Subject: line marking robot for sports grounds

Hello,

We supply ground-care machines to sports clubs and councils, and our dealers service them. Customers are short of people to paint pitches, so we want a GPS field line marking robot to sell alongside our mowers. We expect 400 a year. It is a premium product: reliability and easy repair come before the last saving, though the price still has to make sense.

It should paint the lines that the sports' rules ask for, 50, 80, 100 and 120 mm wide, with clean edges and within 20 mm of the planned place. Marking speed should be at least 1 m/s. A charge should cover a seven-hour day of mixed work: painting, driving between pitches and waiting. Grounds are wet, soft and muddy, with slopes up to 10 degrees, and the machine stays out in rain. It must turn on the spot without scuffing the grass.

Paint comes in 10 litre cans that weigh 14 kg full. Ours are 180 x 214 mm and 350 mm high with a DIN 51 neck; other makes reach 190 x 230 mm. The can goes in as delivered, and one person must be able to change it.

Two people lift the machine into a van, so please keep it under 40 kg without paint and within 1,050 mm long, 850 mm wide and 800 mm high. The energy store must come out for charging indoors and be locked against theft.

The survey antenna is fixed: 150 mm across, with a 5/8-11 UNC socket underneath and a TNC connector. Corrections come over the mobile network, and the operator works from a tablet.

People and goalposts will be in the way. The robot must stop at the first touch without pushing them on, and it needs an emergency stop that anyone can reach.

Kind regards

**Design reasoning**

**What the ground asks of the drive**

The robot may weigh about 35 kg, and a full can adds 14, so the load case is 49 kg on wet turf. On a 10 degree slope the weight pulls back with 49 × 9.81 × sin 10° = 83 N. I take rolling drag on soft grass as a tenth of the weight, 48 N. Two driven wheels of 400 mm diameter therefore need 131 N × 0.2 m / 2 = 13 Nm each. I rate them at 14 Nm, with a 30 Nm peak. That peak also sets the worst load on everything at the front: 2 × 30 / 0.2 = 300 N of push against an obstacle.

**Three wheels, with the nozzle on the axle line**

Four fixed wheels would scuff the grass in every turn, and a steered front wheel needs a third drive. Two driven wheels and a free caster turn on the spot, with the front corners sweeping a radius of about 735 mm.

A point on the drive axle's line can only move straight ahead or back, never sideways, so the nozzle goes there, 118 mm left of the centre. A nozzle 300 mm ahead of the axle would swing 5 mm sideways for each degree of heading correction. The antenna stands over the middle of the axle, 10 mm ahead of its line. It sits about 0.7 m up, where one degree of tilt moves it 12 mm, so an inertial unit has to correct for tilt.

The can stands close to the axle too. Its middle is 64 mm ahead, so a full can adds only 14 × 64 / 598 = 1.5 kg to the caster.

**A frame of bent tube**

A folded sheet chassis would still need a separate mast, wheel guards and handle. Instead, each side is one 30 x 2 mm tube in 6063-T6 that runs from the nose, bends up behind and forms half of the antenna hoop. Guards, handle and cross tubes are welded to it. The 60 mm bends stretch the outside by 15/60 = 25%, so the tubes are bent soft and aged afterwards. The frame's plates are 5052, laser-cut, folded where needed and powder coated. At 400 a year this needs jigs but no press tools.

**Geared motors inside the hubs**

Chains or belts from motors in the frame would run in the grass and mud that the wheels throw up. A motor in the hub is sealed, but driving directly at 0.5 Nm/A it would need 28 A for 14 Nm, and the driver gives 15. A planetary set of 21, 36 and 93 teeth turns the shell at 93:21 = 4.43. At 92% efficiency, 7 A gives 0.5 × 7 × 4.43 × 0.92 = 14 Nm, and 15 A gives 30 Nm. The wheel's 315 degrees a second is 1.1 m/s.

The axle stands still and takes the reaction. A 5 mm wear-steel plate on its flats passes 30 Nm to an M5 screw 22 mm out, which is 1.4 kN. The hub shell is needed 800 times a year and carries spoke flanges, bearing seat and ring gear, so it is gravity die cast in A356 and turned all over.

**The caster in mud**

A welded steel fork turns on a 17 mm king pin in two 6003 bearings 56 mm apart. If the 300 N push acts at ground level, the lower bearing sees 300 × 253 / 56 = 1.4 kN against a static rating of 3.25. A scraper passes 4 mm behind the tread, and the crown clears it by 8.

**Clean edges on four widths**

A fan nozzle alone leaves soft edges. Two 2 mm stainless plates hang either side of the spray, and a bar in front holds their noses in notches for 50, 80, 100 and 120 mm. The 80 degree nozzle stands 100 mm above the turf as set. At the plates' edges, 25 mm up, its fan is 2 × 75 × tan 40° = 126 mm wide, enough for the widest line.

The plates hang in an aluminium cage that slides 80 mm on a stainless rail and is held by a knob. The nozzle has its own 80 mm of height. With the cage fully up, 300 N at its foot loads the rail's lower posts with 300 × 289 / 158.5 = 547 N. At the carriage's lower edge, 84 mm away, that bends the 30 x 8 rail with 46 Nm. Its section at a hole is 25 × 8² / 6 = 267 mm³, so it sees 173 MPa; 304 yields at 215.

**Paint from the can as delivered**

Pouring paint into a tank means cleaning a tank. A lance through a rubber plug in the can's neck feeds a 3 l/min diaphragm pump instead. Surplus paint returns to the can and keeps moving. The holder leaves 195 x 234 mm for the can, past its screw heads and loose back. The back lifts out, so that the can tips out under the hoop.

The valve's seat is 3 mm across, so 4 bar presses on it with 2.8 N, and the coil pulls 10.

**Energy, electrics and rain**

The pack holds 36 V × 17.4 Ah = 626 Wh. It slides in from the left under the housing onto a dock, and a key throws its bolt into the tray.

Drivers, converters, contactor, computer, satellite receiver and modem are bought and stand in a sheet housing. One bead of sealant closes the floor, rear wall and shell, and a gasket closes the lid. The lid and wheel discs are vacuum formed in ASA, which needs only a simple tool. Cables enter through glands. Motor cables come through the hollow axles, and the antenna's lead runs inside the hoop.

**Stopping**

The red button has two closed contacts. One drops the contactor and the drivers' enable; the other drops a relay on the controller board, which cuts pump and valve. The pump draws 9 A as it starts, which would leave the button's 10 A contact little in hand; the relay's carries 16 A, and the button switches only its coil. A rubber switching edge leads at the nose, on plugs that slide 14 mm into the rails against springs. At 300 N of braking the full machine slows at 300/49 = 6.1 m/s², so from 1.1 m/s it needs 99 mm. The bar gives 14. A longer bumper would add to the nose; I keep the short one and state the result below.

**Building and repairing it**

The frame is welded and coated first. Hubs are built complete and slide into open slots. Tool, pump and can holder follow, then floor, rear wall, caster, front bar and electronics, then the shell and lid, and last the can, antenna and battery. A dealer changes a wheel by parting one cable plug and undoing two axle nuts and one torque screw. Seven screws open the lid, whose leads have slack to lay it beside the housing.

**Check against the brief**

- Size: met, 928 x 740 x 721 mm against 1,050 x 850 x 800. With 22 mm switching edges the guards will be 730 + 2 × 22 = 774 mm wide.
- Mass: about 35 kg without paint as drawn, against 40. The brakes, edges and sensors still to come may add 3 kg, a guess: the final mass isn't shown until they are chosen and weighed. The drives' 14 Nm give 2 × 14 / 0.2 = 140 N, which takes 140/131 × 49 = 52 kg up the slope.
- Speed: met, 1.1 m/s against 1; how well the paint covers at that speed is to be tested.
- Slope: torque isn't shown. 13 Nm is needed and 14 rated, but the drag is assumed: it must be measured on soft ground, and the motors' heat worked out for it. Grip on wet grass is to be tested. Standing safely on a slope is missed, as there is no parking brake. The drivers short the motor phases, but a switched-off robot can creep on a steep slope. Before release, each drive wheel needs a brake that a spring presses on its tyre when the power goes, and that is pulled off by hand and held there by a small magnet. It must hold twice the 83 × 0.2 / 2 = 8.3 Nm of a robot that points uphill, as one parked askew loads one wheel more. Its spring, its lever and their place on the frame have to be worked out.
- Line widths: met by the notches in grass 25 mm high. On bare ground a 120 mm line would spread to 120 × 100 / 75 = 160, so the cage must be lowered for shorter grass. Edge quality is to be tested.
- Line within 20 mm: to be tested.
- Turning: met, on the spot, in a circle of about 1.5 m. Marks on soft grass are to be tested.
- Seven hours: to be tested. 626 Wh lasts 7.4 hours at a mean of 85 W, so a seven-hour day leaves only 626/7 − 85 = 4 W for holding the wheels' brakes off. Two magnets of the kind that hold fire doors open take about 3 W. Non-stop painting on soft ground takes 53 W at the wheels and 45 W at the pump, so it would run shorter. Worn to 80%, the pack lasts 0.8 × 7.4 = 5.9 hours, so it must be larger or have a spare.
- Cans: met for the 180 x 214 mm can. The holder has room for 192 x 232 mm; tipping the largest in and out is to be tested. So is one person's lift of 14 kg over the holder's rear lip, 94 mm above its floor.
- Removable, locked battery: met.
- Antenna: met, with a 5/8-11 stud on the hoop.
- Corrections and tablet: met, by the modem and the computer's radio, each with its antenna on the lid.
- Rain: to be tested.
- Reliability: the life of the nylon planet gears, seals and pump has to be worked out.
- Stop at first touch: missed. The edge covers only the 207 mm between the plugs at the nose; the side rails and wheel guards have no switch. At full speed the robot also runs on beyond the bar's travel, which covers a stop from 0.4 m/s at most. Before release, both side rails and both guards need switching edges too. Their give, fixing and leads have to be worked out. Distance sensors across the front must slow the robot before it touches anything, so far that it stops within the edges' give, and a turn on the spot must never sweep the nose round faster than that. That speed has to be worked out for wet grass and a downhill slope, then tested.
- Emergency stop: on top of the lid, 0.48 m up and 0.38 m behind the nose. Whether anyone can reach it on a moving robot is to be tested.
- Cost: not costed; parts and labour have to be priced.

One more weak spot remains. The spray cage has no breakaway, so hitting a kerb at full speed (½ × 49 × 1.1² = 30 J) will bend it, and the ground must be cleared first. Before release it needs a joint that gives way below 300 N, whose design is still open. The model still lacks that joint, the wheel brakes, the switching edges on side rails and guards, and the distance sensors.

design.py (build123d, millimetres) builds the pieces and their assembly, and ends with product, the parts list, where each made piece names the folder of its shop programs. Its other words: bodies: what moves as one, the first standing still; joins: how the copies of a body hold; joints: a tree, each at 0 in the pose drawn; stops: copies that meet at the end of a range; loops: pins that close a linkage; couples: gears, screws, belts and cables; rolls: how it runs on the floor; springs: their two ends; cables: drawn only; order: each copy with the way it comes from, and how far; show: about six seconds of the product at work; along: threaded on before the wire is fixed; bends: pressed aside as the other moves; carries: the load of its use; yearly: how many are made in a year; spec: the ratings, loads, sizes and flows of such a product; drives: what moves each axis; tools: tool points with their payload. Part 1 of 5:

FILE: design.py
"""Three-wheeled GPS line marking robot. x to its left, y to its rear, z up; the datum lies on the turf under the drive axle."""
import math
from functools import cache

from build123d import *


def sin(degrees):
    return math.sin(math.radians(degrees))


def cos(degrees):
    return math.cos(math.radians(degrees))


def tan(degrees):
    return math.tan(math.radians(degrees))


def seat(point, out, across=None):
    """The place of a part at point, with its z axis along out."""
    return Plane(point, x_dir=across, z_dir=out).location


def ring_of(count, radius, z=0, start=0):
    return [Rot(Z=start + 360 * k / count) * Pos(radius, 0, z) for k in range(count)]


def grid(xs, ys, z=0):
    return [Pos(x, y, z) for y in ys for x in xs]


def raised(places, height):
    return [p * Pos(Z=height) for p in places]


LEFT, RIGHT = SIDES = (1, -1)
EX, EY, EZ = Vector(1, 0, 0), Vector(0, 1, 0), Vector(0, 0, 1)
FLIP = Rot(X=180)
LEAN = 10  # lid, handle, rear wall, pump cover and can all lean by this
UPWARD, REARWARD = Vector(0, -sin(LEAN), cos(LEAN)), Vector(0, cos(LEAN), sin(LEAN))

# ---- Fasteners and stock
CLEAR = {2.5: 2.8, 3: 3.4, 4: 4.5, 5: 5.5, 6: 6.6, 8: 8.4, 12: 12.2}
PITCH = {2.5: 0.45, 3: 0.5, 4: 0.7, 5: 0.8, 6: 1, 8: 1.25, 12: 1.75}
CLINCH_HOLE = {3: 4.2, 4: 5.4, 5: 6.4}
STANDOFF_HOLE = {2.5: 4.2, 3: 4.2, 5: 7.1}
BEARINGS = {"608": (8, 22, 7), "6002": (15, 32, 9), "6003": (17, 35, 10), "6902": (15, 28, 7)}
CIRCLIPS = {8: (7.6, 0.9, 0.8, 1.5, 3.2), 15: (14.3, 1.1, 1, 2.2, 3.6), 22: (23, 1.1, 1, 2.5, 4.2)}  # DIN 471 and 472: groove's diameter and width; ring's thickness, band and lug
SHEET, PLATE, LUG, STEEL_T = 2, 3, 5, 4  # thicknesses of sheet
GRIP, SOFT_GRIP = 0.02, 0.08  # interference of a press fit in metal and in plastics
HUB_SEAT, ROTOR_SEAT, SWIVEL_SEAT = (BEARINGS[size][1] - GRIP for size in ("6002", "6902", "6003"))  # sealed bearings with C3 play
PLASTIC_SEAT = BEARINGS["608"][1] - SOFT_GRIP
HOSE = 10

# ---- Tube frame
TUBE, TUBE_WALL, BEND_R = 30, 2, 60
WELD_GAP = 0.1
RAIL_Z, NOSE_X, NOSE_Y = 195, 115, -695
HOOP_X, HOOP_Y, HOOP_Z, HOOP_PITCH = 222, -10, 606, 8
RAIL_TOP = RAIL_Z + TUBE / 2
RAIL_SPLAY = math.degrees(math.atan2(HOOP_X - NOSE_X, HOOP_Y - NOSE_Y))
BOSS_D, BOSS_Z, BOSS_H = 45, 612, 48
ANTENNA_THREAD, ANTENNA_PITCH, STUD_L, STUD_RELIEF_D, STUD_RELIEF_L = 15.88, 2.309, 16, 12.5, 4  # 5/8-11 UNC survey mount
GUARD_X, GUARD_KNEE_Y, GUARD_Z, GUARD_SPLAY = 350, -222, 428, 42
HANDLE_Y, HANDLE_RISE, HANDLE_PITCH = -188, 256, 28
CROSS_D, FRONT_CROSS_Y, MIDDLE_CROSS_Y = 20, -683, -420
HOLSTER_D, HOLSTER_Z, HOLSTER_L = 40, 264, 298
HOLSTER_AT = Pos(-HOOP_X, HOOP_Y + (TUBE + HOLSTER_D) / 2, HOLSTER_Z)
COAX_D, COAX_HOLE, COAX_IN_X, COAX_OUT_Y = 4, 13, 48, -128


def rail_point(y, side=LEFT):
    return Vector(side * (NOSE_X + (y - NOSE_Y) * tan(RAIL_SPLAY)), y, RAIL_Z)


def rail_way(side):
    return Vector(side * sin(RAIL_SPLAY), cos(RAIL_SPLAY), 0)


def hoop_point(x):
    return Vector(x, HOOP_Y, HOOP_Z + (HOOP_X - abs(x)) * tan(HOOP_PITCH))


def handle_point(z, side=LEFT):
    return rail_point(HANDLE_Y, side) + UPWARD * ((z - RAIL_Z) / cos(LEAN))


HOOP_TIE = seat(hoop_point(-46), hoop_point(0) - hoop_point(-HOOP_X), EY + Vector(-sin(HOOP_PITCH), 0, cos(HOOP_PITCH)))  # holds the antenna's lead

# ---- Drive wheels: z runs outward along the axle, x along the dropout's slot
TYRE_D, TYRE_W, KNOB_H, KNOB_COUNT, KNOB_ROW = 400, 47, 4, 48, 28
RIM_SEAT_D, RIM_D, RIM_BORE, RIM_W = 305, 318, 286, 25  # ETRTO 305
AXLE_Z, TRACK, HUB_SPAN = TYRE_D / 2, 572, 100
SHOULDER_Z, SHOULDER_WASHER_D = HUB_SPAN / 2 - SHEET, 26
BEND_CENTRE = Vector(0, HOOP_Y - BEND_R, RAIL_Z + BEND_R)
SLOT_WAY = (Vector(0, 0, AXLE_Z) - BEND_CENTRE).normalized()
HUBS = [seat((side * TRACK / 2, 0, AXLE_Z), EX * side, SLOT_WAY) for side in SIDES]
AXLE_ENDS = [Pos(Z=HUB_SPAN / 2), FLIP * Pos(Z=HUB_SPAN / 2)]
DROPOUT_END, DROPOUT_W, DROPOUT_FLARE, DROPOUT_H, DROPOUT_R = 24, 48, 10, 24, 7
SEAM_ANGLES = (12, 50, 56)  # an inner dropout's root touches the side tube's bend there
TORQUE_SCREW, TORQUE_T = (16, 15), 5
TORQUE_HOLES = [Pos(TORQUE_SCREW[0], side * TORQUE_SCREW[1]) for side in SIDES]
AXLE_D, AXLE_FLATS, AXLE_PITCH, AXLE_IN, AXLE_OUT = 12, 10, 1.25, -72, 84
DISC_D, DISC_T, DISC_FLAT_D, DISC_BORE, DISC_CROWN = 300, 3, 60, 35, 2
DISC_EDGE_Z, DISC_LIP, DISC_DRAFT = RIM_W / 2 + 0.5, 5, 15
SPOKES, SPOKE_D, SPOKE_PITCH, SPOKE_CIRCLE, SPOKE_HOLE, NIPPLE_L = 20, 2, 0.454, 132, 2.6, 10

# ---- Inside of the hub motors
JOURNAL_D, STATOR_SEAT, COLLAR_D, COLLAR_Z, STATOR_Z, ROTOR_Z, CARRIER_Z = 15, 17, 20, -32, -21, -9, 24
ROTOR_BEARING_W, PLANET_BEARING_W = BEARINGS["6902"][2], BEARINGS["608"][2]
ROTOR_TOP = ROTOR_Z + 2 * ROTOR_BEARING_W
AXLE_BORE, MOTOR_CABLE, LEAD_D, LEAD_SLOT_Z = 7, 6.5, 1.8, -26.5  # phases of 1 mm2 in PTFE
KEY_W, KEY_L, KEY_Z, KEY_DEPTH = 5, 10, -15, 3  # DIN 6885 A
HUB_D, HUB_BORE, HUB_MOUTH_Z, HUB_FLOOR_Z, HUB_WALL = 114, 106, -36, 31, 4
FLANGE_D, FLANGE_Z, FLANGE_T, MOUTH_D, MOUTH_T = 142, 17, 3, 128, 8
MOUNT_D, MOUNT_Z, NOSE_D, NOSE_Z = 56, 42, 34, 47
SEAL_D, SEAL_W = 26, 4
COVER_T, COVER_SPIGOT, COVER_BOSS_D, COVER_BOSS_Z = 4, 5, 40, -47
O_RING_BORE, O_RING_CORD, O_GROOVE_D, O_GROOVE_W = 103, 1.5, 103.6, 2
STATOR_D, STACK_Z, STACK_L, STATOR_SLOTS, MAGNETS = 87, -22, 18, 18, 20
BELL_D, BELL_BORE, BELL_HUB_D, BELL_WEB_Z, BELL_Z, BELL_PILOT = 104, 100, 46, 4, 8, 24
MODULE, SUN_TEETH, PLANET_TEETH, RING_TEETH, BACKLASH = 1, 21, 36, 93, 0.15
GEAR_Z, GEAR_W, RING_D, SUN_FLANGE_T = 11.5, 12, 105, 2.5
PLANET_R = MODULE * (SUN_TEETH + PLANET_TEETH) / 2
CARRIER_LAND, CARRIER_T, CARRIER_NOTCH, PIN_D, PIN_COLLAR = 8.5, 6, 8, 6, 11
CARRIER_TOP = CARRIER_Z + CARRIER_T  # the shim above it is picked so that the shell keeps 0.1 of end play
DRIVE_PIN_D, DRIVE_PIN_L = 4, 30  # a spring pin, tight in reamed holes of carrier and axle: it takes the gears' reaction without play
DRIVE_PIN = seat((0, 0, CARRIER_Z + CARRIER_T / 2), EY)
PLANET_BEARING_Z = GEAR_Z + (GEAR_W - PLANET_BEARING_W) / 2
PLANET_BEARING_TOP = PLANET_BEARING_Z + PLANET_BEARING_W
CLIP_SEATS = {15: Pos(Z=ROTOR_TOP), 8: Pos(Z=PLANET_BEARING_Z) * FLIP, 22: Pos(Z=PLANET_BEARING_TOP)}  # the bearings' faces that the circlips of axle, pin and planet hold
COVER_SCREWS = [p * FLIP for p in ring_of(6, 59.5, HUB_MOUTH_Z - COVER_T, 9)]
DISC_SCREWS = ring_of(6, 22, MOUNT_Z + DISC_T)  # the six-bolt mount of a bicycle hub, M5 on a 44 circle
DISC_THREAD, DISC_DRILL = 6.5, 8.3  # blind, so that the hub stays sealed
SUN_SCREWS = ring_of(3, 17.5, BELL_Z + SUN_FLANGE_T, 60)
RING_SCREW_D, RING_SCREW_L, DOG_D, DOG_L = 5, 6, 3.5, 1.5  # ISO 4028 set screws in thread sealant; they go in first, and their dog points key the ring gear
RING_FIT, RING_PILOT, RING_PILOT_L, KEYWAY_PLAY = RING_D + 0.09, RING_D - 0.2, 5, 0.2  # the ring turns freely on its pilot until its keyways have found the dogs; only then does it grip
RING_SCREWS = [p * Rot(Y=90) for p in ring_of(3, HUB_D / 2, GEAR_Z + 2, 27)]
BELL_VENTS = ring_of(3, 34, BELL_Z)
PLANET_PINS = ring_of(3, PLANET_R)
SPOKE_LEAD, NIPPLE_R = 9, RIM_BORE / 2 + 3  # on each flange the spokes lead and trail in turn by this angle, so that torque doesn't screw the rim sideways
SPOKE_RUN = Vector(NIPPLE_R * cos(SPOKE_LEAD) - SPOKE_CIRCLE / 2, NIPPLE_R * sin(SPOKE_LEAD))
SPOKE_PLACES = [side * Rot(Z=(720 * k + 180) / SPOKES - way * SPOKE_LEAD) * Pos(X=SPOKE_CIRCLE / 2) * Rot(Z=way * SPOKE_RUN.get_angle(EX))
                for side in (Pos(), FLIP) for k, way in enumerate(SIDES * (SPOKES // 4))]  # on the flange's hole, x toward the nipple
SPOKE_ELBOW, NIPPLE_POINT = Vector(0, 0, FLANGE_Z - SPOKE_D), EX * SPOKE_RUN.length
NIPPLE = seat(NIPPLE_POINT, NIPPLE_POINT - SPOKE_ELBOW)
NIPPLES = [p * NIPPLE for p in SPOKE_PLACES]
VALVE_STEM = Rot(Z=360 / SPOKES) * seat((RIM_BORE / 2, 0, 0), -EX)

# ---- Caster
CASTER_D, CASTER_W, CASTER_RIM_D, SWIVEL_Y, TRAIL = 170, 50, 104, -638, 40
FORK_W, FORK_TOP, FORK_LEG, FORK_EYE, CROWN_T = 62, 182, 40, 13, 6
CASTER_AT = Pos(0, SWIVEL_Y, FORK_TOP)
CASTER_AXLE = Vector(0, TRAIL, CASTER_D / 2 - FORK_TOP)
SCRAPER_SCREW = CASTER_AXLE + Vector(0, 6, -14)
SCRAPER_REACH, SCRAPER_H, SCRAPER_R = 89, 19, 16  # the blade passes 4 of mud, and the crown clears the tread by 8
WHEEL_SPACER_L = 16
CASTER_PLATE_Y = (-690, -596)
KING_D, SWIVEL_BEARING_W = BEARINGS["6003"][::2]
KING_COLLAR_D, KING_COLLAR_H, KING_THREAD, KING_PITCH, KING_THREAD_L = 24, 6, 14, 1.5, 21
SHIELD_T, SWIVEL_SPAN, SWIVEL_SPACER_D = 4, 56, 22  # the span is from bearing to bearing
SWIVEL_BEARINGS = [CASTER_AT * Pos(Z=KING_COLLAR_H + SHIELD_T + z) for z in (0, SWIVEL_SPAN)]
SWIVEL_D, SWIVEL_FLANGE_D, SWIVEL_FLANGE_T, SWIVEL_STEP = 44, 69, 8, 30
SWIVEL_AT, SWIVEL_L = SWIVEL_BEARINGS[0] * Pos(Z=-1), SWIVEL_SPAN + SWIVEL_BEARING_W + 2
SWIVEL_FLANGE_Z = RAIL_TOP - LUG - SWIVEL_AT.position.Z
SWIVEL_SCREWS = ring_of(4, 29, SWIVEL_FLANGE_Z + LUG + SHEET, 45)  # they clamp the floor to the caster plate too

# ---- Front bar: its end plugs slide in the rails, on springs. The switching edge leads; a push on a plug squeezes the edge against the front cross tube, which switches it too
BAR_D, BAR_Y, END_PLUG_D, END_PLUG_OUT, END_PLUG_FLAT, EDGE_CAP_L = 22, -716, 25.5, 28, 8, 28
BAR_L, BAR_CORE = 2 * (rail_point(BAR_Y).X - END_PLUG_FLAT), 12
END_PLUG_IN, PLUG_TRAVEL, BAR_FLOAT, BAR_END_PLAY = 56, 14, 2.5, 0.3  # the rails splay, so the plugs part as they go in, along the shoulders of the bar's screws
BAR_SCREW_D, BAR_SCREW_L, BAR_SCREW_THREAD, BAR_SCREW_HEAD, BAR_SCREW_HEAD_H, BAR_SCREW_HOLE = 6, 12, 9.5, 10, 4.5, 6.8  # ISO 7379; the hole lets the bar skew when one plug alone goes in
SPRING_D, SPRING_WIRE, SPRING_COILS, SPRING_FREE, SPRING_L = 18, 1.6, 9, 70, 52  # 26 N each as fitted, 46 N pushed home
SPRING_POCKET_D, PLUG_POCKET, SEAT_L, RAIL_PIN_D = SPRING_D + 1, 23, 22, 4
PLUG_PIN_DEPTH, PLUG_SLOT_W = 27, RAIL_PIN_D + 0.4  # a cross pin through a slot keeps the plug in and clocks it; the blow goes through the seat and its pin
SEAT_DEPTH, SPRING_DEPTH = END_PLUG_IN + PLUG_TRAVEL, END_PLUG_IN - PLUG_POCKET + SPRING_L  # behind the rail's end
EDGE_GLAND, EDGE_GLAND_ROOM = Pos(-76, -640, RAIL_TOP + SHEET), 26  # for the switching edge's lead
END_PLUGS = [seat(rail_point(NOSE_Y, side), -rail_way(side), EZ.cross(rail_way(side)) * side) for side in SIDES]
BAR_SCREWS = [seat((side * (BAR_L / 2 + BAR_SCREW_L), BAR_Y, RAIL_Z), EX * side) for side in SIDES]
PLUG_PINS, SEAT_PINS = ([seat(rail_point(NOSE_Y, side) + rail_way(side) * depth - EZ * TUBE / 2, -EZ) for side in SIDES] for depth in (PLUG_PIN_DEPTH, SEAT_DEPTH + SEAT_L + RAIL_PIN_D / 2))
BAR_TIES = [seat((side * (BAR_L / 2 - 14), BAR_Y, RAIL_Z), EX, UPWARD.rotate(Axis.X, -40)) for side in SIDES]

# ---- Housing
FRONT_Y, FRONT_W, SPLAY, SHELL_R = -695, 244, 11, 4
FLOOR_Z = RAIL_TOP + SHEET
SEAM_Z, SHELL_STEP_Z, SHELL_TAIL, SHELL_STUB = 366, 412, 12, 12
SEAM = Plane((0, FRONT_Y, SEAM_Z), x_dir=EX, z_dir=UPWARD)
BACK = Plane(Vector(0, HANDLE_Y, RAIL_Z) - REARWARD * (TUBE / 2 + 0.5), x_dir=EX, z_dir=-REARWARD)
LID_L = (BACK.origin - SEAM.origin).dot(REARWARD)
GASKET_T, GASKET_W, LID_GAP = 3, 10, 2
LID_POST, LID_T, LID_BEVEL, LID_R, LID_WASHER_T = 20, 3.5, 30, 6, 3
SLEEVE_D, SLEEVE_FLANGE_D, SLEEVE_FLANGE_T = 9, 15, 2
LID_TOP = LID_POST - SHEET + SLEEVE_FLANGE_T + LID_T
LID_SCREWS = [Pos(side * x, y, LID_TOP) for x, y in ((97, 61), (130, 231), (163, 401)) for side in SIDES] + [Pos(0, 426, LID_TOP)]
POWER_BUTTON, STOP_BUTTON = Pos(0, 303, LID_TOP), Pos(0, 366, LID_TOP)
LARGE_PUCK, SMALL_PUCK = Pos(106, 398, LID_TOP), Pos(-106, 401, LID_TOP)
BUTTON_HOLE, STOP_HOLE, PUCK_HOLE = 16, 22, 12  # panel holes
STOP_STEM, STOP_TRAVEL = 17, 4
FRAME_SIDE, FRAME_FRONT, FRAME_REAR, FRAME_FLANGE = 48, 22, 38, 19
RIVET_Y, RIVET_PITCH, RIVET_DROP, RIVET_HOLE = -500, 58, 13, 4.1
FLOOR_RIM, FLOOR_FRONT_RIM, BACK_FOOT, BEAD = 12, 32, 47, 4
BACK_HEEL_R, FILLET_ROOM = 8, 7  # the rear wall's round heel and the floor's short end clear the 4 mm fillet welds at the handle's feet
TAB_L, TAB_W, TAB_HOLE = 28, 30, 17
RIVET_NUT_D = 9


def wall_point(y, z, side=LEFT):
    """A point on the outside of the shell's side."""
    return Vector(side * (FRONT_W / 2 + (y - FRONT_Y) * tan(SPLAY)), y, z)


def wall_out(side):
    return Vector(side * cos(SPLAY), -sin(SPLAY), 0)


def seam_z(y):
    return SEAM_Z + (y - FRONT_Y) * tan(LEAN)


def wall_gap(point):
    """From a point inside to the outside of the shell's left side."""
    return (wall_point(FRONT_Y, 0) - point).dot(wall_out(LEFT))


def rail_edge(thickness):
    """From the rail's axis to the edge of a plate that lies flush with the rail's top."""
    return math.sqrt((TUBE / 2) ** 2 - (TUBE / 2 - thickness) ** 2) + WELD_GAP


SIDE_SCREW_Z = (395, 265)
SIDE_GAPS = [wall_gap(handle_point(z)) for z in SIDE_SCREW_Z]
SIDE_SCREWS = [seat(handle_point(z, side) + wall_out(side) * gap, wall_out(side)) for z, gap in zip(SIDE_SCREW_Z, SIDE_GAPS) for side in SIDES]
FRONT_SCREWS = [seat((side * 62, FRONT_Y, 235), -EY) for side in SIDES]
SHELL_RIVETS = [seat(wall_point(y, seam_z(y) - RIVET_DROP, side), wall_out(side)) for side in SIDES for y in range(RIVET_Y, RIVET_Y + 4 * RIVET_PITCH, RIVET_PITCH)]
BACK_SCREWS = [SEAM.location * seat((x, LID_L - 2 * SHEET, -RIVET_DROP - 1), -EY) for x in (-120, 0, 120)]
TABS = [Pos(rail_point(y, side)) * Rot(Z=90 + side * (90 - RAIL_SPLAY)) * Pos(rail_edge(LUG), 0, TUBE / 2 - LUG) for y in (-575, -260) for side in SIDES]
FLOOR_SCREWS = [tab * Pos(TAB_HOLE, 0, LUG + SHEET * (1 + k // 2)) for k, tab in enumerate(TABS)]

# ---- Battery and its tray
ROOF_Y, ROOF_W, ROOF_LIP, ROOF_Z = (-355, -177), 488, 12, RAIL_Z - TUBE / 2
TRAY_Y, TRAY_W, TRAY_Z, TRAY_LIP, TRAY_FLANGE = (-349, -205), 468, 103, 10.5, 20
TRAY_SLOT_AT, TRAY_SLOT = (218, -256), (14, 4)  # a drain at its open end
TRAY_SCREWS = grid((-219, -70, 70, 219), (-221,), ROOF_Z)
BATTERY_L, BATTERY_W, BATTERY_H, BATTERY_WALL = 330, 114, 62, 2.5
BATTERY_AT = Pos(208, sum(TRAY_Y) / 2, TRAY_Z + PLATE)
BATTERY_LOCK_X, LOCK_BOLT_D, LOCK_THROW = -34, 10, 4
GUIDE, GUIDE_L, GUIDE_X, GUIDE_PLAY, GUIDE_RAMP, GUIDE_HOLES = 8, 240, 10, 0.5, 35, grid((-80, 80), (0,))
GUIDES = [*(Pos(GUIDE_X, BATTERY_AT.position.Y + side * ((BATTERY_W + GUIDE) / 2 + GUIDE_PLAY), TRAY_Z + PLATE) for side in SIDES), Pos(GUIDE_X, BATTERY_AT.position.Y, ROOF_Z - PLATE) * FLIP]
GUIDE_SCREWS = [guide * p * Pos(Z=-PLATE) * FLIP for guide in GUIDES for p in GUIDE_HOLES]
DOCK_AT, DOCK_L, DOCK_PIN_OUT = BATTERY_AT * Pos(X=-BATTERY_L), 30, 10
DOCK_SCREWS = [DOCK_AT * p * FLIP for p in grid((-DOCK_L / 2,), (-32, 32), -PLATE)]
DOCK_LEAD = DOCK_AT * Pos(-DOCK_L / 2, -10, 0)

# ---- Paint can and holder: z up the can, y toward its neck
CAN_W, CAN_L, CAN_SHOULDER, CAN_H, CAN_R, CAN_WALL = 180, 214, 324, 350, 30, 1.5
CAN_TOP_W, CAN_TOP_Y, CAN_TOP_H = 158, (-98, 36), 32
NECK_Y, NECK_D, NECK_BORE = 68, 52, 42  # DIN 51 neck
CAN = Plane((-83, -36, 165), x_dir=EX, z_dir=UPWARD)
HOLDER_W, HOLDER_L, HOLDER_H, HOLDER_LIP = 208, 246, 85, 12  # takes 10 litre stacking cans up to 192 x 232
HOLDER = Plane(CAN.location * Pos(4, 4))
TONGUE_W, TONGUE_H, TONGUE_JOG, TONGUE_BEND = 110, 245, 11, 15
CAN_BACK_H, CAN_BACK_TOP_W, GUSSET_H, GUSSET_L = 280, 130, 190, 70
BEAM_Z, BEAM_H = 190, 38
PLUG_D, PLUG_H, PLUG_IN, PLUG_SKIRT, PLUG_SQUEEZE = 48, 13, 16, 2, 0.6
PLUG_AT = CAN.location * Pos(0, NECK_Y, CAN_H)
LANCE_HOLE, RETURN_HOLE, VENT_HOLE, VENT_D = Pos(-7, 3), Pos(7, 3), Pos(-2, -9), 5
LANCE_UP, LANCE_WALL, PUSH_IN, ELBOW_LEG = 126, 1, 16, 32
LANCE_AT, RETURN_AT = PLUG_AT * LANCE_HOLE, PLUG_AT * RETURN_HOLE
KNEE_DROP, KNEE_ANGLE, KNEE_R, LANCE_LEG, RETURN_LEG = 70, 30, 30, 296, 270  # under the neck, lance and return pipe turn to the can's low front corner
KNEE = Pos(Z=-KNEE_DROP) * Rot(X=-KNEE_ANGLE)
LANCE_LINKS, LANCE_LINK_W = [PLUG_AT * Pos(Y=LANCE_HOLE.position.Y) * KNEE * Pos(Z=-down) for down in (60, RETURN_LEG - 20)], 15
UNION_D, UNION_L, UNION_DROP, FILTER_D = 17, 2 * PUSH_IN + 2, 4, 18
LANCE_ELBOW = LANCE_AT * Pos(Z=LANCE_UP - PUSH_IN + ELBOW_LEG) * Rot(Z=-2)
LINK_L, STRAINER_L = 92, 56
STRAINER_AT = LANCE_ELBOW * Pos(X=ELBOW_LEG + LINK_L - 2 * PUSH_IN + STRAINER_L / 2) * Rot(X=-40)
BEAM = Plane(HOLDER.from_local_coords((-HOLDER.origin.X, -HOLDER_L / 2, 0)), x_dir=EX, z_dir=-REARWARD)
BEAM_V = (BEAM_Z - BEAM.origin.Z) / cos(LEAN)
BEAM_SCREWS = [HOLDER.location * seat((x, SHEET - HOLDER_L / 2, BEAM_V), EY) for x in (-65, 65)]
HOLDER_SCREWS = [HOLDER.location * seat((HOLDER_W / 2 - SHEET, y, 64), -EX) for y in (-74, -4)]
HOLDER_BOSS_D, HOLDER_BOSS_Y, HOLDER_BOSS_THREAD = 16, -84, 8  # carries the holder's right side
HOLDER_BOSS = seat((HOLDER.origin.X - HOLDER_W / 2, HOLDER_BOSS_Y, RAIL_Z), EX, EY)
HOLDER_BOSS_L = round(HOLDER_BOSS.position.X - rail_point(HOLDER_BOSS_Y, RIGHT).X - 11)

# ---- Pump bay
BULKHEAD_Y, BAY_LEFT, BULKHEAD_Z, WING_TOP = -108, 213, (213, 482), 478
DIVIDER_X = HOLDER.origin.X + HOLDER_W / 2
BAY_RIGHT = DIVIDER_X + PLATE
WING_END = HOOP_Y - math.sqrt((TUBE / 2 + WELD_GAP) ** 2 - (HOOP_X - BAY_LEFT) ** 2)
COVER_Z, COVER_L, COVER_SKIRT = 488, 107, 37
COVER = Plane((0, BULKHEAD_Y, COVER_Z), x_dir=EX, z_dir=UPWARD)


def bulkhead_front(x, z):
    return seat((x, BULKHEAD_Y, z), -EY, EX)


def bulkhead_rear(x, z):
    return seat((x, BULKHEAD_Y + PLATE, z), EY, EX)


HOSE_HOLE, HOSE_HOLE_D = bulkhead_front(190, 246), 22  # clear of the wing's bend
WING_HOLES, WING_HOLE_D = [seat((BAY_LEFT, y, z), EX) for y, z in ((-63, 453), (-63, 387), (-63, 331))], 4
BAY_SCREWS = [bulkhead_front(167, z) for z in (363, 347)]
COVER_SCREWS_REAR = [bulkhead_rear(x, 470) for x in (44, 193)]
COVER_SCREW_SIDE = seat((DIVIDER_X, -185, 448), -EX)
PRIME_BUTTONS = [bulkhead_rear(x, 460) for x in (68, 92)]
PUMP_AT, PUMP_D, PUMP_PORT_X, PUMP_PORT_Z = Pos(122, -156, 417), 62, 40, 20
PUMP_FEET, FOOT_H = grid((-38, 38), (-80, -19)), 9
PUMP_STUDS = [bulkhead_front(PUMP_AT.position.X + p.position.X, PUMP_AT.position.Z + p.position.Y) for p in PUMP_FEET]
PUMP_ELBOWS = [PUMP_AT * seat((side * (PUMP_PORT_X + 24), 0, PUMP_PORT_Z), EZ, -EX * side) for side in SIDES]
SENSOR_PLATE_X, SENSOR_PLATE_Z = (90, 206), (213, 263)
SENSOR_AT = bulkhead_front(112, 234) * Pos(Z=SHEET)
SENSOR_SCREWS = [SENSOR_AT * p for p in grid((52,), (-8, 8), SHEET)]

# ---- Spray tool, between the wheels
TOOL_X, TOOL_Z, NOZZLE_CARRIAGE_Z = 118, 305, 195
TOOL_RANGE, NOZZLE_RANGE = (-20, 60), (-40, 40)
TOOL_T, TONGUE_HALF = 6, 32  # tool plate, cage plate and rail bear the drives' whole push of 300 N at the cage's foot, 81 Nm at the carriage
TOOL_SCREWS = [bulkhead_rear(TOOL_X + x, z) * Pos(Z=TOOL_T) for x in (-72, 72) for z in (288, 418)]
RAIL_W, RAIL_T, RAIL_POST, RAIL_PLAY, INDEX_D, INDEX_PITCH = 30, 8, 20, 0.2, 5, 12
CARRIAGE_W, CARRIAGE_H, CARRIAGE_T, CARRIAGE_R, KNOB_Y, CAP_HEAD = 56, 70, 18, 3, 18, 8.5
KEEPER_HOLES, CARRIAGE_HOLES = grid((-21.5, 21.5), (-25, 25)), grid((0,), (-8, -24))


def tool_face(y, z):
    """Facing the rear, with its own y upward."""
    return seat((TOOL_X, y, z), EY, -EX)


TOOL_RAIL = tool_face(BULKHEAD_Y + PLATE + RAIL_POST, TOOL_Z)
TOOL_CARRIAGE = TOOL_RAIL * Pos(Z=-RAIL_PLAY / 2)
NOZZLE_RAIL = TOOL_CARRIAGE * Pos(Z=CARRIAGE_T)
NOZZLE_CARRIAGE = NOZZLE_RAIL * Pos(0, NOZZLE_CARRIAGE_Z - TOOL_Z, -RAIL_PLAY / 2)
CARRIAGES = [TOOL_CARRIAGE, NOZZLE_CARRIAGE]
STOP_OFFSET = (CARRIAGE_H + CAP_HEAD) / 2
RAIL_HOLES = grid((-7.5, 7.5), (TOOL_RANGE[0] - STOP_OFFSET, TOOL_RANGE[1] + STOP_OFFSET))
NOZZLE_STOP = Pos(0, NOZZLE_CARRIAGE_Z - TOOL_Z + NOZZLE_RANGE[0] - STOP_OFFSET)
CAGE_W, CAGE_T, CAGE_FRONT, CAGE_REAR, CAGE_Z, BAR_H, BAR_FLANGE, BAR_LIP = 144, 3, -80, 100, 55, 38, 22, 12
GRIP_X, GRIP_L, CAGE_FOLD_Z = (33, 61), 18, 184  # below the fold the trusses are deeper than the brake could close
CAGE_PLATE_RIVETS = grid((-52, 52), (-24, 24))
CAGE_BARS = [tool_face(CAGE_REAR, CAGE_Z), tool_face(CAGE_FRONT, CAGE_Z) * Rot(Y=180)]
BAR_RIVETS = [seat((side * CAGE_W / 2, y, -17), EX * side) for side in SIDES for y in (10, 28)]
LINE_W, LINE_WIDTHS, BAR_SLOT_Y, BAR_NOTCH = 100, (50, 80, 100, 120), 26, 6
MASK_T, MASK_Z, MASK_SCREW_X, MASK_TAB = 2, 25, 11, 17  # the plates' edges run in the tips of the grass, so that the line is as wide as they stand apart
MASK_RAMP = 55  # their noses slope like a runner's, and ride up a hump
MASK_LOOSEN, MASK_TILT = 360, 2.5  # with its screw so far back, a plate's nose tilts out of its notch
MASK_SCREWS = [CAGE_BARS[0] * Pos(-side * (LINE_W / 2 - MASK_SCREW_X), BAR_SLOT_Y) for side in SIDES]
VALVE_AT, VALVE_STROKE, VALVE_AXIS_Z, VALVE_H = Pos(TOOL_X, 0, 152), 2, 19, 30
VALVE_PORTS, VALVE_HOLES, VALVE_THREAD = grid((12, -12), (12,), VALVE_H), grid((17, -17), (0,)), 8
G_QUARTER, G_QUARTER_PITCH, NOZZLE_NUT_H = 13.16, 1.337, 7  # G1/4
OUTLET_D, OUTLET_L = 20, 6  # the valve's outlet reaches below the bracket and its screws' heads, so that an open spanner takes the whole nut
NOZZLE_AT = VALVE_AT * Pos(Z=-OUTLET_L)

# ---- Antenna
ANTENNA_D, ANTENNA_H, ANTENNA_RIM = 150, 61, 41
ANTENNA_AT = Pos(0, HOOP_Y, BOSS_Z + BOSS_H)
TNC_AT = Rot(Z=200) * seat((20, 0, 16), EX)

# ---- Electrics
DRIVERS = [Pos(side * 90, -345, FLOOR_Z) for side in SIDES]
CONVERTERS = [Pos(side * 48, -540, FLOOR_Z) for side in SIDES]
CONTACTOR_AT, FUSE_AT = Pos(0, -420, FLOOR_Z), Pos(0, -298, FLOOR_Z)
DRIVER_SIZE, CONVERTER_SIZE, CONTACTOR_SIZE, FUSE_SIZE, IMU_SIZE = (64, 100, 30), (66, 74, 32), (40, 40, 42), (58, 24, 26), (24, 24, 14)
SOCKET_L = 6


def sockets_of(size, **sockets):
    """Each is x, +1 for the rear face or -1 for the front, and z."""
    return {name: seat((x, end * (size[1] / 2 + SOCKET_L), z), EY * end, EX) for name, (x, end, z) in sockets.items()}


DRIVER_SOCKETS = sockets_of(DRIVER_SIZE, motor=(0, 1, 17), power=(-11, -1, 11), can=(11, -1, 17))
CONVERTER_SOCKETS = sockets_of(CONVERTER_SIZE, supply=(-16, 1, 20), out=(16, 1, 20), enable=(-16, -1, 20))
CONTACTOR_SOCKETS = sockets_of(CONTACTOR_SIZE, supply=(0, 1, 28), left=(10, -1, 11), right=(-10, -1, 11), coil=(0, -1, 32))
FUSE_SOCKETS = sockets_of(FUSE_SIZE, battery=(0, 1, 14), drives=(0, -1, 14), left=(20, -1, 20), right=(-20, -1, 20))
IMU_SOCKETS = sockets_of(IMU_SIZE, data=(0, 1, 9))
DRIVER_EARS, CONVERTER_EARS = grid((-24, 24), (-56, 56), SHEET), grid((0,), (-44, 44), SHEET)
CONTACTOR_EARS, FUSE_EARS = grid((-27, 27), (0,), SHEET), grid((-36, 36), (0,), SHEET)
UNIT_SCREWS = [at * p for places, ears in ((DRIVERS, DRIVER_EARS), (CONVERTERS, CONVERTER_EARS), ([CONTACTOR_AT], CONTACTOR_EARS), ([FUSE_AT], FUSE_EARS)) for at in places for p in ears]
DECK_POST, DECK_Y, DECK_WINDOW = 55, (-560, -305), (44, 170)
DECK_POSTS = [Pos(side * x, y, FLOOR_Z) for x, y in ((148, -320), (104, -545)) for side in SIDES]
DECK_Z, BOARD_POST, BOARD_T = FLOOR_Z + DECK_POST, 10, 1.6
BOARD_Z = DECK_Z + BOARD_POST
BOARD_W, BOARD_L, BOARD_HOLE = 84, 110, 3.2
BOARD_AT, BOARD_HOLES = Pos(80, -385, BOARD_Z), grid((-37, 37), (-50, 50))
COMPUTER_AT, COMPUTER_HOLES = Pos(-75, -375, BOARD_Z), grid((-24.5, 24.5), (-39, 19))  # 58 x 49 single-board computer pattern
RECEIVER_AT, RECEIVER_HOLES = Pos(62, -498, BOARD_Z), grid((-19, 19), (-32, 32))
MODEM_AT, MODEM_HOLES = Pos(-62, -498, BOARD_Z), grid((-19, 19), (-32, 32))
IMU_AT, IMU_EARS = Pos(0, -535, DECK_Z + PLATE), grid((-17, 17), (0,), SHEET)
M3_POSTS = [at * p for at, holes in ((BOARD_AT, BOARD_HOLES), (RECEIVER_AT, RECEIVER_HOLES), (MODEM_AT, MODEM_HOLES)) for p in holes]
COMPUTER_POSTS = [COMPUTER_AT * p for p in COMPUTER_HOLES]
BOARD_PLUGS = {  # the middle of each socket
    "supply": (-33, -35), "stop": (-33, -15), "contactor": (-33, 6), "pump": (-33, 26), "valve": (-20, 47), "pressure": (-4, 47), "buttons": (14, 47), "power": (35, 36),
    "left drive": (35, 21), "right drive": (35, 5), "edge": (35, -9), "imu": (18, -48), "computer": (3, -48), "left converter": (-9, -48), "right converter": (-19, -48)}
GLAND_V = 46
GLANDS = {name: BACK.location * Pos(x, GLAND_V) * FLIP for name, x in (("left motor", 164), ("coax", 140), ("valve", 116), ("pump", 92), ("pressure", 68), ("buttons", 44), ("right motor", -150))}
GROMMET_AT, GROMMET_HOLE = Pos(DOCK_LEAD.position.X, DOCK_LEAD.position.Y, ROOF_Z), 20
MOTOR_PLUG_L, MOTOR_PLUG_RUNS = 36, [(Vector(194, 0, AXLE_Z), Vector(200, -104, 166)), (Vector(-192, -44, 203), Vector(-192, -104, 228))]  # straights of the motors' cables
BATTERY_GLAND = Pos(DOCK_LEAD.position.X, DOCK_LEAD.position.Y, FLOOR_Z)  # its cap faces into the housing, and is done up from above before the drivers go in


# ---- Features that many pieces share; each works on the part that is being built
def outline(plane, corners):
    """A sketch through corners (x, y), or (x, y, radius) where one is rounded."""
    with BuildSketch(plane) as sketch:
        Polygon(*[c[:2] for c in corners], align=None)
        for x, y, radius in (c for c in corners if len(c) == 3):
            fillet(sketch.vertices().sort_by_distance((x, y, 0))[0], radius)
    return sketch.sketch


def plate(plane, corners, thickness, mode=Mode.ADD):
    extrude(outline(plane, corners), amount=thickness, dir=plane.z_dir, mode=mode)


def oblong(x0, x1, y0, y1, radius=0):
    return [(x, y, radius) if radius else (x, y) for x, y in ((x0, y0), (x1, y0), (x1, y1), (x0, y1))]


def mirrored(half):
    """A symmetric outline from its half on +x."""
    return [*half, *((-c[0], *c[1:]) for c in reversed(half))]


def on(plane, point, radius=0):
    """A point as a corner in the plane's own coordinates."""
    local = plane.to_local_coords(Vector(point))
    return (local.X, local.Y, radius) if radius else (local.X, local.Y)


def fold(plane, a, b, thickness, angle, radius=0):
    """Bends the sheet along its edge a to b, upward for a positive angle; the sheet lies left of that edge. Gives the plane of the next leg, with y away from the bend."""
    a, b, up = plane.from_local_coords(a), plane.from_local_coords(b), plane.z_dir
    along, radius = (b - a).normalized(), radius or thickness
    hinge = Axis((a + b) / 2 + up * (thickness + radius if angle > 0 else -radius), -along if angle > 0 else along)
    revolve(Face(Wire.make_polygon([a, b, b + up * thickness, a + up * thickness])), hinge, abs(angle))
    arm, across, up = (v.rotate(hinge, abs(angle)) for v in ((a + b) / 2 - hinge.position, -along, up))
    return Plane(hinge.position + arm, x_dir=across, z_dir=up)


def flange(plane, a, b, thickness, angle, length, radius=0, corner=3):
    """A fold with a straight leg of that length."""
    leg, half = fold(plane, a, b, thickness, angle, radius), math.dist(a, b) / 2
    plate(leg, mirrored([(half, 0), (half, length, corner) if corner else (half, length)]), thickness)
    return leg


def setback(thickness, angle, radius=0):
    """From the corner of the outer faces to where the bend begins."""
    return (thickness + (radius or thickness)) * tan(angle / 2)


def pierce(places, diameter, reach=9):
    """Round holes along z of each place, reach to either side of it."""
    with Locations(*places):
        Cylinder(diameter / 2, 2 * reach, mode=Mode.SUBTRACT)


def rod(diameter, z0, z1, places=(Pos(),), mode=Mode.ADD):
    with Locations(*[p * Pos(Z=(z0 + z1) / 2) for p in places]):
        Cylinder(diameter / 2, abs(z1 - z0), mode=mode)


def bore(diameter, z0, z1, places=(Pos(),)):
    rod(diameter, z0, z1, places, Mode.SUBTRACT)


def block(width, length, z0, z1, radius=0, places=(Pos(),), mode=Mode.ADD):
    for place in places:
        plate(Plane(place * Pos(Z=z0)), oblong(-width / 2, width / 2, -length / 2, length / 2, radius), z1 - z0, mode)


def hexagon(flats, z0, z1, mode=Mode.ADD):
    with BuildSketch(Plane.XY.offset(z0)) as sketch:
        RegularPolygon(flats / 2, 6, major_radius=False)
    extrude(sketch.sketch, amount=z1 - z0, mode=mode)


def turned(profile, mode=Mode.ADD):
    """Revolves a half section about z: corners (diameter, z), or (diameter, z, radius)."""
    revolve(outline(Plane.XZ, [(c[0] / 2, *c[1:]) for c in profile]), Axis.Z, mode=mode)


def bent_tube(corners, diameter=TUBE, wall=TUBE_WALL, radius=BEND_R):
    with BuildLine() as path:
        FilletPolyline(*corners, radius=radius)
    with BuildSketch(Plane(corners[0], z_dir=corners[1] - corners[0])) as section:
        Circle(diameter / 2)
        if wall:
            Circle(diameter / 2 - wall, mode=Mode.SUBTRACT)
    sweep(section.sketch, path.wire())


def cut_holes(holes):
    """Notches and holes in a tube: (place, diameter, depth below the place)."""
    for place, diameter, depth in holes:
        bore(diameter, -depth, 0, [place])


def notch(point, way, diameter=TUBE, reach=40):
    """The notch for a tube that runs through point along way."""
    return seat(point + way * reach, way), diameter + 2 * WELD_GAP, 2 * reach


def blunt(outer, inner):
    """From a tube's axis to the square end of one that is notched onto it, so that the tips keep their wall."""
    return math.sqrt((outer / 2 + WELD_GAP) ** 2 - (inner / 2 - TUBE_WALL) ** 2)


# ---- Welded frame; its bent tubes are drawn about the robot's datum
def side_tube_path(side):
    return [rail_point(NOSE_Y, side), rail_point(HOOP_Y, side), hoop_point(side * HOOP_X), hoop_point(side * (blunt(BOSS_D, TUBE) - 2))]


COAX_HOLES = [seat(point + way * TUBE / 2, way, along) for point, along, way in (
    (hoop_point(COAX_IN_X), hoop_point(HOOP_X) - hoop_point(0), Vector(-sin(HOOP_PITCH), 0, -cos(HOOP_PITCH))), (rail_point(COAX_OUT_Y), rail_way(LEFT), EZ.cross(rail_way(LEFT))))]


def side_tube_holes(side):
    return [notch(hoop_point(0), EZ, BOSS_D, 30), *((pins[side == RIGHT], RAIL_PIN_D, TUBE + 2) for pins in (PLUG_PINS, SEAT_PINS)), *((place, COAX_HOLE, 8) for place in COAX_HOLES if side == LEFT)]


def make_side_tube(side):
    """Side rail, hoop leg and half of the hoop's top in one length."""
    with BuildPart() as part:
        bent_tube(side_tube_path(side))
        cut_holes(side_tube_holes(side))
    return part.part


GUARD_ROOT_Y = GUARD_KNEE_Y - (GUARD_X - rail_point(GUARD_KNEE_Y).X) / (tan(GUARD_SPLAY) - tan(RAIL_SPLAY))


def guard_path(side):
    x = side * GUARD_X
    return [rail_point(GUARD_ROOT_Y, side), Vector(x, GUARD_KNEE_Y, RAIL_Z), Vector(x, HOOP_Y, RAIL_Z), Vector(x, HOOP_Y, GUARD_Z), Vector(side * (HOOP_X + blunt(TUBE, TUBE)), HOOP_Y, GUARD_Z)]


def guard_holes(side):
    return [notch(rail_point(GUARD_ROOT_Y + 20, side), rail_way(side)), notch(Vector(side * HOOP_X, HOOP_Y, GUARD_Z), EZ, reach=20)]


def make_guard(side):
    with BuildPart() as part:
        bent_tube(guard_path(side))
        cut_holes(guard_holes(side))
    return part.part


def handle_path():
    feet = [rail_point(HANDLE_Y, side) for side in SIDES]
    apex = (feet[0] + feet[1]) / 2 + UPWARD * (HANDLE_RISE + feet[0].X * tan(HANDLE_PITCH))
    left, right = ([foot + UPWARD * (blunt(TUBE, TUBE) - 2), foot + UPWARD * HANDLE_RISE] for foot in feet)
    return [*left, apex, *reversed(right)]


RIVET_NUTS = [screw * Pos(Z=TUBE / 2 - SIDE_GAPS[k // 2]) for k, screw in enumerate(SIDE_SCREWS)]


def handle_holes():
    return [notch(rail_point(HANDLE_Y, side), rail_way(side), reach=24) for side in SIDES] + [(p * Pos(Z=1), RIVET_NUT_D, 9) for p in RIVET_NUTS]


def make_handle():
    with BuildPart() as part:
        bent_tube(handle_path())
        cut_holes(handle_holes())
    return part.part


def cross_tube_length(y):
    return 2 * (rail_point(y).X - blunt(TUBE, CROSS_D) + 2)


def cross_tube_holes(y):
    return [notch(rail_point(y, side) - Vector(0, y, RAIL_Z), rail_way(side), reach=16) for side in SIDES]


def make_cross_tube(y):
    with BuildPart() as part:
        with BuildSketch(Plane.YZ):
            Circle(CROSS_D / 2)
            Circle(CROSS_D / 2 - TUBE_WALL, mode=Mode.SUBTRACT)
        extrude(amount=cross_tube_length(y) / 2, both=True)
        cut_holes(cross_tube_holes(y))
    return part.part


BOSS_PROFILE = [(0, 0), (BOSS_D - 2, 0), (BOSS_D, 1), (BOSS_D, BOSS_H - 1), (BOSS_D - 2, BOSS_H), (STUD_RELIEF_D, BOSS_H), (STUD_RELIEF_D, BOSS_H + STUD_RELIEF_L),
                (ANTENNA_THREAD, BOSS_H + STUD_RELIEF_L), (ANTENNA_THREAD, BOSS_H + STUD_L - 1.5), (ANTENNA_THREAD - 3, BOSS_H + STUD_L), (0, BOSS_H + STUD_L)]


def make_antenna_boss():
    with BuildPart() as part:
        turned(BOSS_PROFILE)
    return part.part

def make_sawn_tube(diameter, wall, length):
    with BuildPart() as part:
        with BuildSketch():
            Circle(diameter / 2)
            Circle(diameter / 2 - wall, mode=Mode.SUBTRACT)
        extrude(amount=length)
    return part.part


def make_holster():
    """Holds the wet lance while the can is changed."""
    return make_sawn_tube(HOLSTER_D, TUBE_WALL, HOLSTER_L)


def make_holster_bottom():
    with BuildPart() as part:
        rod(HOLSTER_D - 2, 0, SHEET)
    return part.part


def dropout_channel(centre, radius):
    """A flared channel, slotted for the axle's flats; its root is an arc that follows the outside of a tube's bend."""
    end, length = (DROPOUT_END, DROPOUT_W / 2), 44
    root, far = ((end[0] - n * cos(DROPOUT_FLARE), end[1] + n * sin(DROPOUT_FLARE)) for n in (length, length + 22))
    with BuildSketch() as web:
        Polygon(end, far, (far[0], -far[1]), (end[0], -end[1]), align=None)
        with Locations(centre):
            Circle(radius, mode=Mode.SUBTRACT)
        with Locations((DROPOUT_END, 0)):
            RectangleRounded(2 * DROPOUT_END + AXLE_D + 0.4, AXLE_FLATS + 0.2, 2, mode=Mode.SUBTRACT)
    extrude(web.sketch, amount=LUG)
    for a, b in ((end, root), ((root[0], -root[1]), (end[0], -end[1]))):
        flange(Plane.XY, a, b, LUG, 90, DROPOUT_H - LUG - DROPOUT_R, DROPOUT_R, corner=5)


def make_dropout():
    """The outer one, on the guard's bend."""
    off_axis = GUARD_X - (TRACK + HUB_SPAN) / 2 - LUG
    with BuildPart() as part:
        dropout_channel((-(Vector(0, 0, AXLE_Z) - BEND_CENTRE).length, 0), BEND_R + math.sqrt((TUBE / 2) ** 2 - off_axis ** 2))
        pierce(TORQUE_HOLES, 5)
    return part.part


def seam_point(angle):
    """Where the left inner dropout's inner face meets the side tube's splayed bend, so many degrees below the bend's centre."""
    out, flank = rail_way(LEFT) * cos(angle) - EZ * sin(angle), rail_way(LEFT).cross(EZ)
    middle = rail_point(HOOP_Y) + (EZ - rail_way(LEFT) + out) * BEND_R
    toward, along = out * out.X + flank * flank.X, out * flank.X - flank * out.X
    off_axis = ((TRACK - HUB_SPAN) / 2 - LUG - middle.X) / toward.length
    return middle + toward.normalized() * off_axis + along.normalized() * math.sqrt((TUBE / 2 + WELD_GAP) ** 2 - off_axis ** 2)


def make_inner_dropout(side):
    face = Plane(HUBS[0] * AXLE_ENDS[1])
    seam = Edge.make_three_point_arc(*[on(face, seam_point(angle)) for angle in SEAM_ANGLES])
    with BuildPart() as part:
        dropout_channel((seam.arc_center.X, side * seam.arc_center.Y), seam.radius)
    return part.part


def make_caster_plate():
    with BuildPart() as part:
        half = [(rail_point(y).X - rail_edge(LUG) / cos(RAIL_SPLAY), y) for y in CASTER_PLATE_Y]
        plate(Plane.XY.offset(RAIL_TOP - LUG), mirrored(half), LUG)
        pierce([SWIVEL_AT], SWIVEL_D + 0.4, 40)
        pierce([SWIVEL_AT * p for p in SWIVEL_SCREWS], CLEAR[5])
        pierce([EDGE_GLAND], EDGE_GLAND_ROOM)
    return part.part


def make_floor_tab():
    with BuildPart() as part:
        plate(Plane.XY, [(0, -TAB_W / 2), (TAB_L, -TAB_W / 2, 8), (TAB_L, TAB_W / 2, 8), (0, TAB_W / 2)], LUG)
        pierce([Pos(TAB_HOLE, 0)], 5)
    return part.part


def make_rear_beam():
    """Joins the rails behind the handle and carries the can holder."""
    y = BEAM.origin.Y - (RAIL_Z - BEAM.origin.Z) * tan(LEAN) - LUG / 2
    x, v = on(BEAM, rail_point(y))
    with BuildPart() as part:
        plate(BEAM, oblong(8 - x, x - 8, BEAM_V - BEAM_H / 2, BEAM_V + BEAM_H / 2), LUG)
        pierce([BEAM.location * Pos(side * x, v) for side in SIDES], TUBE + 2.2)
        pierce(BEAM_SCREWS, 5)
    return part.part


def holder_boss_notch():
    place, diameter, depth = notch(rail_point(HOLDER_BOSS_Y, RIGHT), rail_way(RIGHT), reach=16)
    return HOLDER_BOSS.inverse() * place, diameter, depth


def make_holder_boss():
    with BuildPart() as part:
        rod(HOLDER_BOSS_D, -HOLDER_BOSS_L, 0)
        bore(5, -HOLDER_BOSS_THREAD, 0)
        bore(5 - PITCH[5], -HOLDER_BOSS_THREAD - 2, 0)
        cut_holes([holder_boss_notch()])
    return part.part


def make_battery_roof():
    level, half, inset = Plane.XY.offset(ROOF_Z - PLATE), ROOF_W / 2, setback(PLATE, 90)
    front, rear = ROOF_Y[0] + inset, ROOF_Y[1] - inset
    with BuildPart() as part:
        plate(level, oblong(-half, half, front, rear), PLATE)
        flange(level, (-half, front), (half, front), PLATE, -90, ROOF_LIP, corner=5)
        flange(level, (half, rear), (-half, rear), PLATE, -90, ROOF_LIP, corner=5)
        pierce(TRAY_SCREWS, CLEAR[5])
        pierce([GROMMET_AT], GROMMET_HOLE)
        pierce(GUIDE_SCREWS[4:], CLEAR[3])
    return part.part


def make_bulkhead():
    """Carries the pump in front and the spray tool behind; its wing is welded to the hoop."""
    web, edge, (low, high) = Plane.XZ.offset(-BULKHEAD_Y - PLATE), BAY_LEFT - setback(PLATE, 90), BULKHEAD_Z
    with BuildPart() as part:
        plate(web, [(BAY_RIGHT, low - 8), (edge - 30, low - 8), (edge - 22, low), (edge, low), (edge, WING_TOP), (edge - 6, high), (BAY_RIGHT, high)], PLATE)
        wing = fold(web, (edge, low), (edge, WING_TOP), PLATE, -90)
        start = BULKHEAD_Y + setback(PLATE, 90)
        plate(wing, [on(wing, (0, y, z)) for y, z in ((start, low), (BEND_CENTRE.Y, low), (WING_END - 14, low + 16), (WING_END, BEND_CENTRE.Z + 4), (WING_END, WING_TOP), (start, WING_TOP))], PLATE)
        pierce([HOSE_HOLE], HOSE_HOLE_D)
        pierce(WING_HOLES, WING_HOLE_D)
        pierce(TOOL_SCREWS + COVER_SCREWS_REAR + BAY_SCREWS, CLEAR[5])
        pierce(PRIME_BUTTONS, BUTTON_HOLE + 0.2)
        pierce(PUMP_STUDS, 4)
        pierce(SENSOR_SCREWS, CLINCH_HOLE[5])
    return part.part


SENSOR_PLATE_FACE = Plane.XZ.offset(-BULKHEAD_Y)


def make_sensor_plate():
    """Lies on the bulkhead's foot, under the pressure sensor and round the hoses' hole."""
    with BuildPart() as part:
        plate(SENSOR_PLATE_FACE, oblong(*SENSOR_PLATE_X, *SENSOR_PLATE_Z, 3), SHEET)
        pierce([HOSE_HOLE], HOSE_HOLE_D)
        pierce(SENSOR_SCREWS, CLEAR[5])
    return part.part


def make_divider():
    """Parts the pump bay from the can, and stands on the rear beam."""
    side, top = Plane.YZ.offset(DIVIDER_X), BEAM_V + BEAM_H / 2 + WELD_GAP
    step = [BEAM.from_local_coords((0, v, n)) for v, n in ((top, 38), (top, -WELD_GAP), (BEAM_V - BEAM_H / 2, -WELD_GAP))]
    roof = [COVER.from_local_coords((0, y, -8)) for y in (0, 8 - COVER_L)]
    with BuildPart() as part:
        plate(side, [*(on(side, p) for p in step), (WING_END, step[2].Z + 20, 10), (WING_END, WING_TOP, 10), (roof[0].Y, WING_TOP), on(side, roof[1], 6), (roof[1].Y, 330)], PLATE)
        pierce([COVER_SCREW_SIDE], CLEAR[5])
        pierce(HOLDER_SCREWS, CLINCH_HOLE[5])
    return part.part


# ---- Housing
def shell_side(wall, side, start=0):
    """The outline of a side wall, from so far behind its bend."""
    tail = [handle_point(z).Y + SHELL_TAIL for z in (FLOOR_Z, SHELL_STEP_Z)]
    corner = SEAM.from_local_coords((0, LID_L, 0))
    step_y = corner.Y + (corner.Z - SHELL_STEP_Z) * tan(LEAN)
    rear = ((tail[0], FLOOR_Z, 12), (tail[1], SHELL_STEP_Z, 10), (step_y, SHELL_STEP_Z, 3), (corner.Y, corner.Z, 0))
    return shell_edge(wall, start) + [on(wall, wall_point(y, z, side), r) for y, z, r in rear]


def shell_edge(wall, behind):
    return [(on(wall, (0, 0, z))[0], behind) for z in (SEAM_Z + behind * cos(SPLAY) * tan(LEAN), FLOOR_Z)]


SHELL_FRONT, SHELL_BACK = Plane.XZ.offset(-FRONT_Y - SHEET), setback(SHEET, 90 - SPLAY, SHELL_R)
RIGHT_WALL = Plane(wall_point(FRONT_Y + SHELL_BACK * cos(SPLAY), 0, RIGHT) - wall_out(RIGHT) * SHEET, x_dir=EZ, z_dir=wall_out(RIGHT))


def make_shell():  # front and left side; a whole U is too deep for the brake, so the right side is welded on and ground flush
    half = FRONT_W / 2 - SHELL_BACK
    with BuildPart() as part:
        plate(SHELL_FRONT, oblong(-half, half, FLOOR_Z, SEAM_Z), SHEET)
        left, right = (fold(SHELL_FRONT, *[(side * half, FLOOR_Z), (side * half, SEAM_Z)][::side], SHEET, SPLAY - 90, SHELL_R) for side in SIDES)
        plate(left, shell_side(left, LEFT), SHEET)
        plate(right, shell_edge(right, 0) + shell_edge(right, SHELL_STUB)[::-1], SHEET)
        pierce(FRONT_SCREWS, CLEAR[5])
        pierce(SIDE_SCREWS[::2], CLEAR[6])
        pierce(SHELL_RIVETS[:4], RIVET_HOLE)
    return part.part


def make_shell_side():
    with BuildPart() as part:
        plate(RIGHT_WALL, shell_side(RIGHT_WALL, RIGHT, SHELL_STUB), SHEET)
        pierce(SIDE_SCREWS[1::2], CLEAR[6])
        pierce(SHELL_RIVETS[4:], RIVET_HOLE)
    return part.part


BACK_FOOT_Y = BACK.origin.Y - (FLOOR_Z - BACK.origin.Z) * tan(LEAN)
FLOOR_END_Y = BACK_FOOT_Y - FILLET_ROOM


def make_floor():
    level, inset = Plane.XY.offset(RAIL_TOP), SHEET + setback(SHEET, 90)
    front, rim = FRONT_Y + inset, (FRONT_Y + 10, FLOOR_END_Y - 5)
    edge = [(wall_point(y, 0).X - (inset + 0.3) / cos(SPLAY), y) for y in (front, *rim, FLOOR_END_Y)]
    with BuildPart() as part:
        plate(level, mirrored(edge), SHEET)
        flange(level, (3 - edge[0][0], front), (edge[0][0] - 3, front), SHEET, 90, FLOOR_FRONT_RIM)
        for side in SIDES:
            flange(level, *[(side * x, y) for x, y in edge[1:3]][::side], SHEET, 90, FLOOR_RIM)
        pierce([SWIVEL_AT * Pos(Z=SWIVEL_FLANGE_Z)], SWIVEL_D + 1)
        pierce(FLOOR_SCREWS + [SWIVEL_AT * p for p in SWIVEL_SCREWS], CLEAR[5])
        pierce([EDGE_GLAND], 12.2)
        pierce(FRONT_SCREWS, CLINCH_HOLE[5])
        pierce(UNIT_SCREWS + DECK_POSTS, CLINCH_HOLE[4])
        pierce([BATTERY_GLAND], 16.2)
    return part.part


def make_rear_wall():
    foot, top = on(BACK, (0, BACK_FOOT_Y, FLOOR_Z))[1] + setback(SHEET, 90 + LEAN, BACK_HEEL_R), on(BACK, SEAM.origin)[1]
    half = [wall_point(BACK.from_local_coords((0, v, SHEET)).Y, 0).X - SHEET - 0.5 for v in (foot, top)]
    heel = half[0] - 6
    with BuildPart() as part:
        plate(BACK, mirrored([(half[0], foot), (half[1], top)]), SHEET)
        sole = fold(BACK, (-heel, foot), (heel, foot), SHEET, 90 + LEAN, BACK_HEEL_R)
        plate(sole, mirrored([(heel, 0), (heel - BACK_FOOT * tan(SPLAY), BACK_FOOT, 4)]), SHEET)
        pierce(FLOOR_SCREWS[2:], CLEAR[5])
        pierce(BACK_SCREWS, CLINCH_HOLE[4])
        pierce(GLANDS.values(), 12.2)
    return part.part


def lid_half_width(y):
    return FRONT_W / 2 + y * cos(LEAN) * tan(SPLAY)


def lid_outline(side=0, front=0, rear=0, radius=0):
    """The seam's trapezium, set in by so much."""
    half = [(lid_half_width(y) - side / cos(SPLAY), y) for y in (front, LID_L - rear)]
    return mirrored([(*c, radius) for c in half] if radius else half)


def make_lid_frame():
    level = Plane.XY.offset(-SHEET)
    turn = math.degrees(math.acos(sin(SPLAY) * sin(LEAN)))
    inset, rear = SHEET + setback(SHEET, turn), LID_L - SHEET - setback(SHEET, 90)
    edge = [(lid_half_width(y) - inset / math.cos(math.atan(cos(LEAN) * tan(SPLAY))), y) for y in (SHEET + 1, 16, rear - 8, rear)]
    with BuildPart() as part:
        plate(level, mirrored(edge), SHEET)
        plate(level, lid_outline(FRAME_SIDE, FRAME_FRONT, FRAME_REAR, 12), SHEET, Mode.SUBTRACT)
        for side in SIDES:
            flange(level, *[(side * x, y) for x, y in edge[1:3]][::side], SHEET, -turn, FRAME_FLANGE)
        flange(level, (edge[3][0] - 8, rear), (8 - edge[3][0], rear), SHEET, -90, FRAME_FLANGE)
        pierce(LID_SCREWS, STANDOFF_HOLE[5], 40)
        pierce([SEAM.location.inverse() * p for p in SHELL_RIVETS], RIVET_HOLE)
        pierce([SEAM.location.inverse() * p for p in BACK_SCREWS], CLEAR[4])
    return part.part


def housing_plan(inset, rear, radius=0):
    """The inside of the shell from above, set in by so much, as far back as rear."""
    front = FRONT_Y + SHEET + inset
    half = [(wall_point(y, 0).X - (SHEET + inset) / cos(SPLAY), y) for y in (front, rear)]
    return mirrored([(*half[0], radius) if radius else half[0], half[1]])
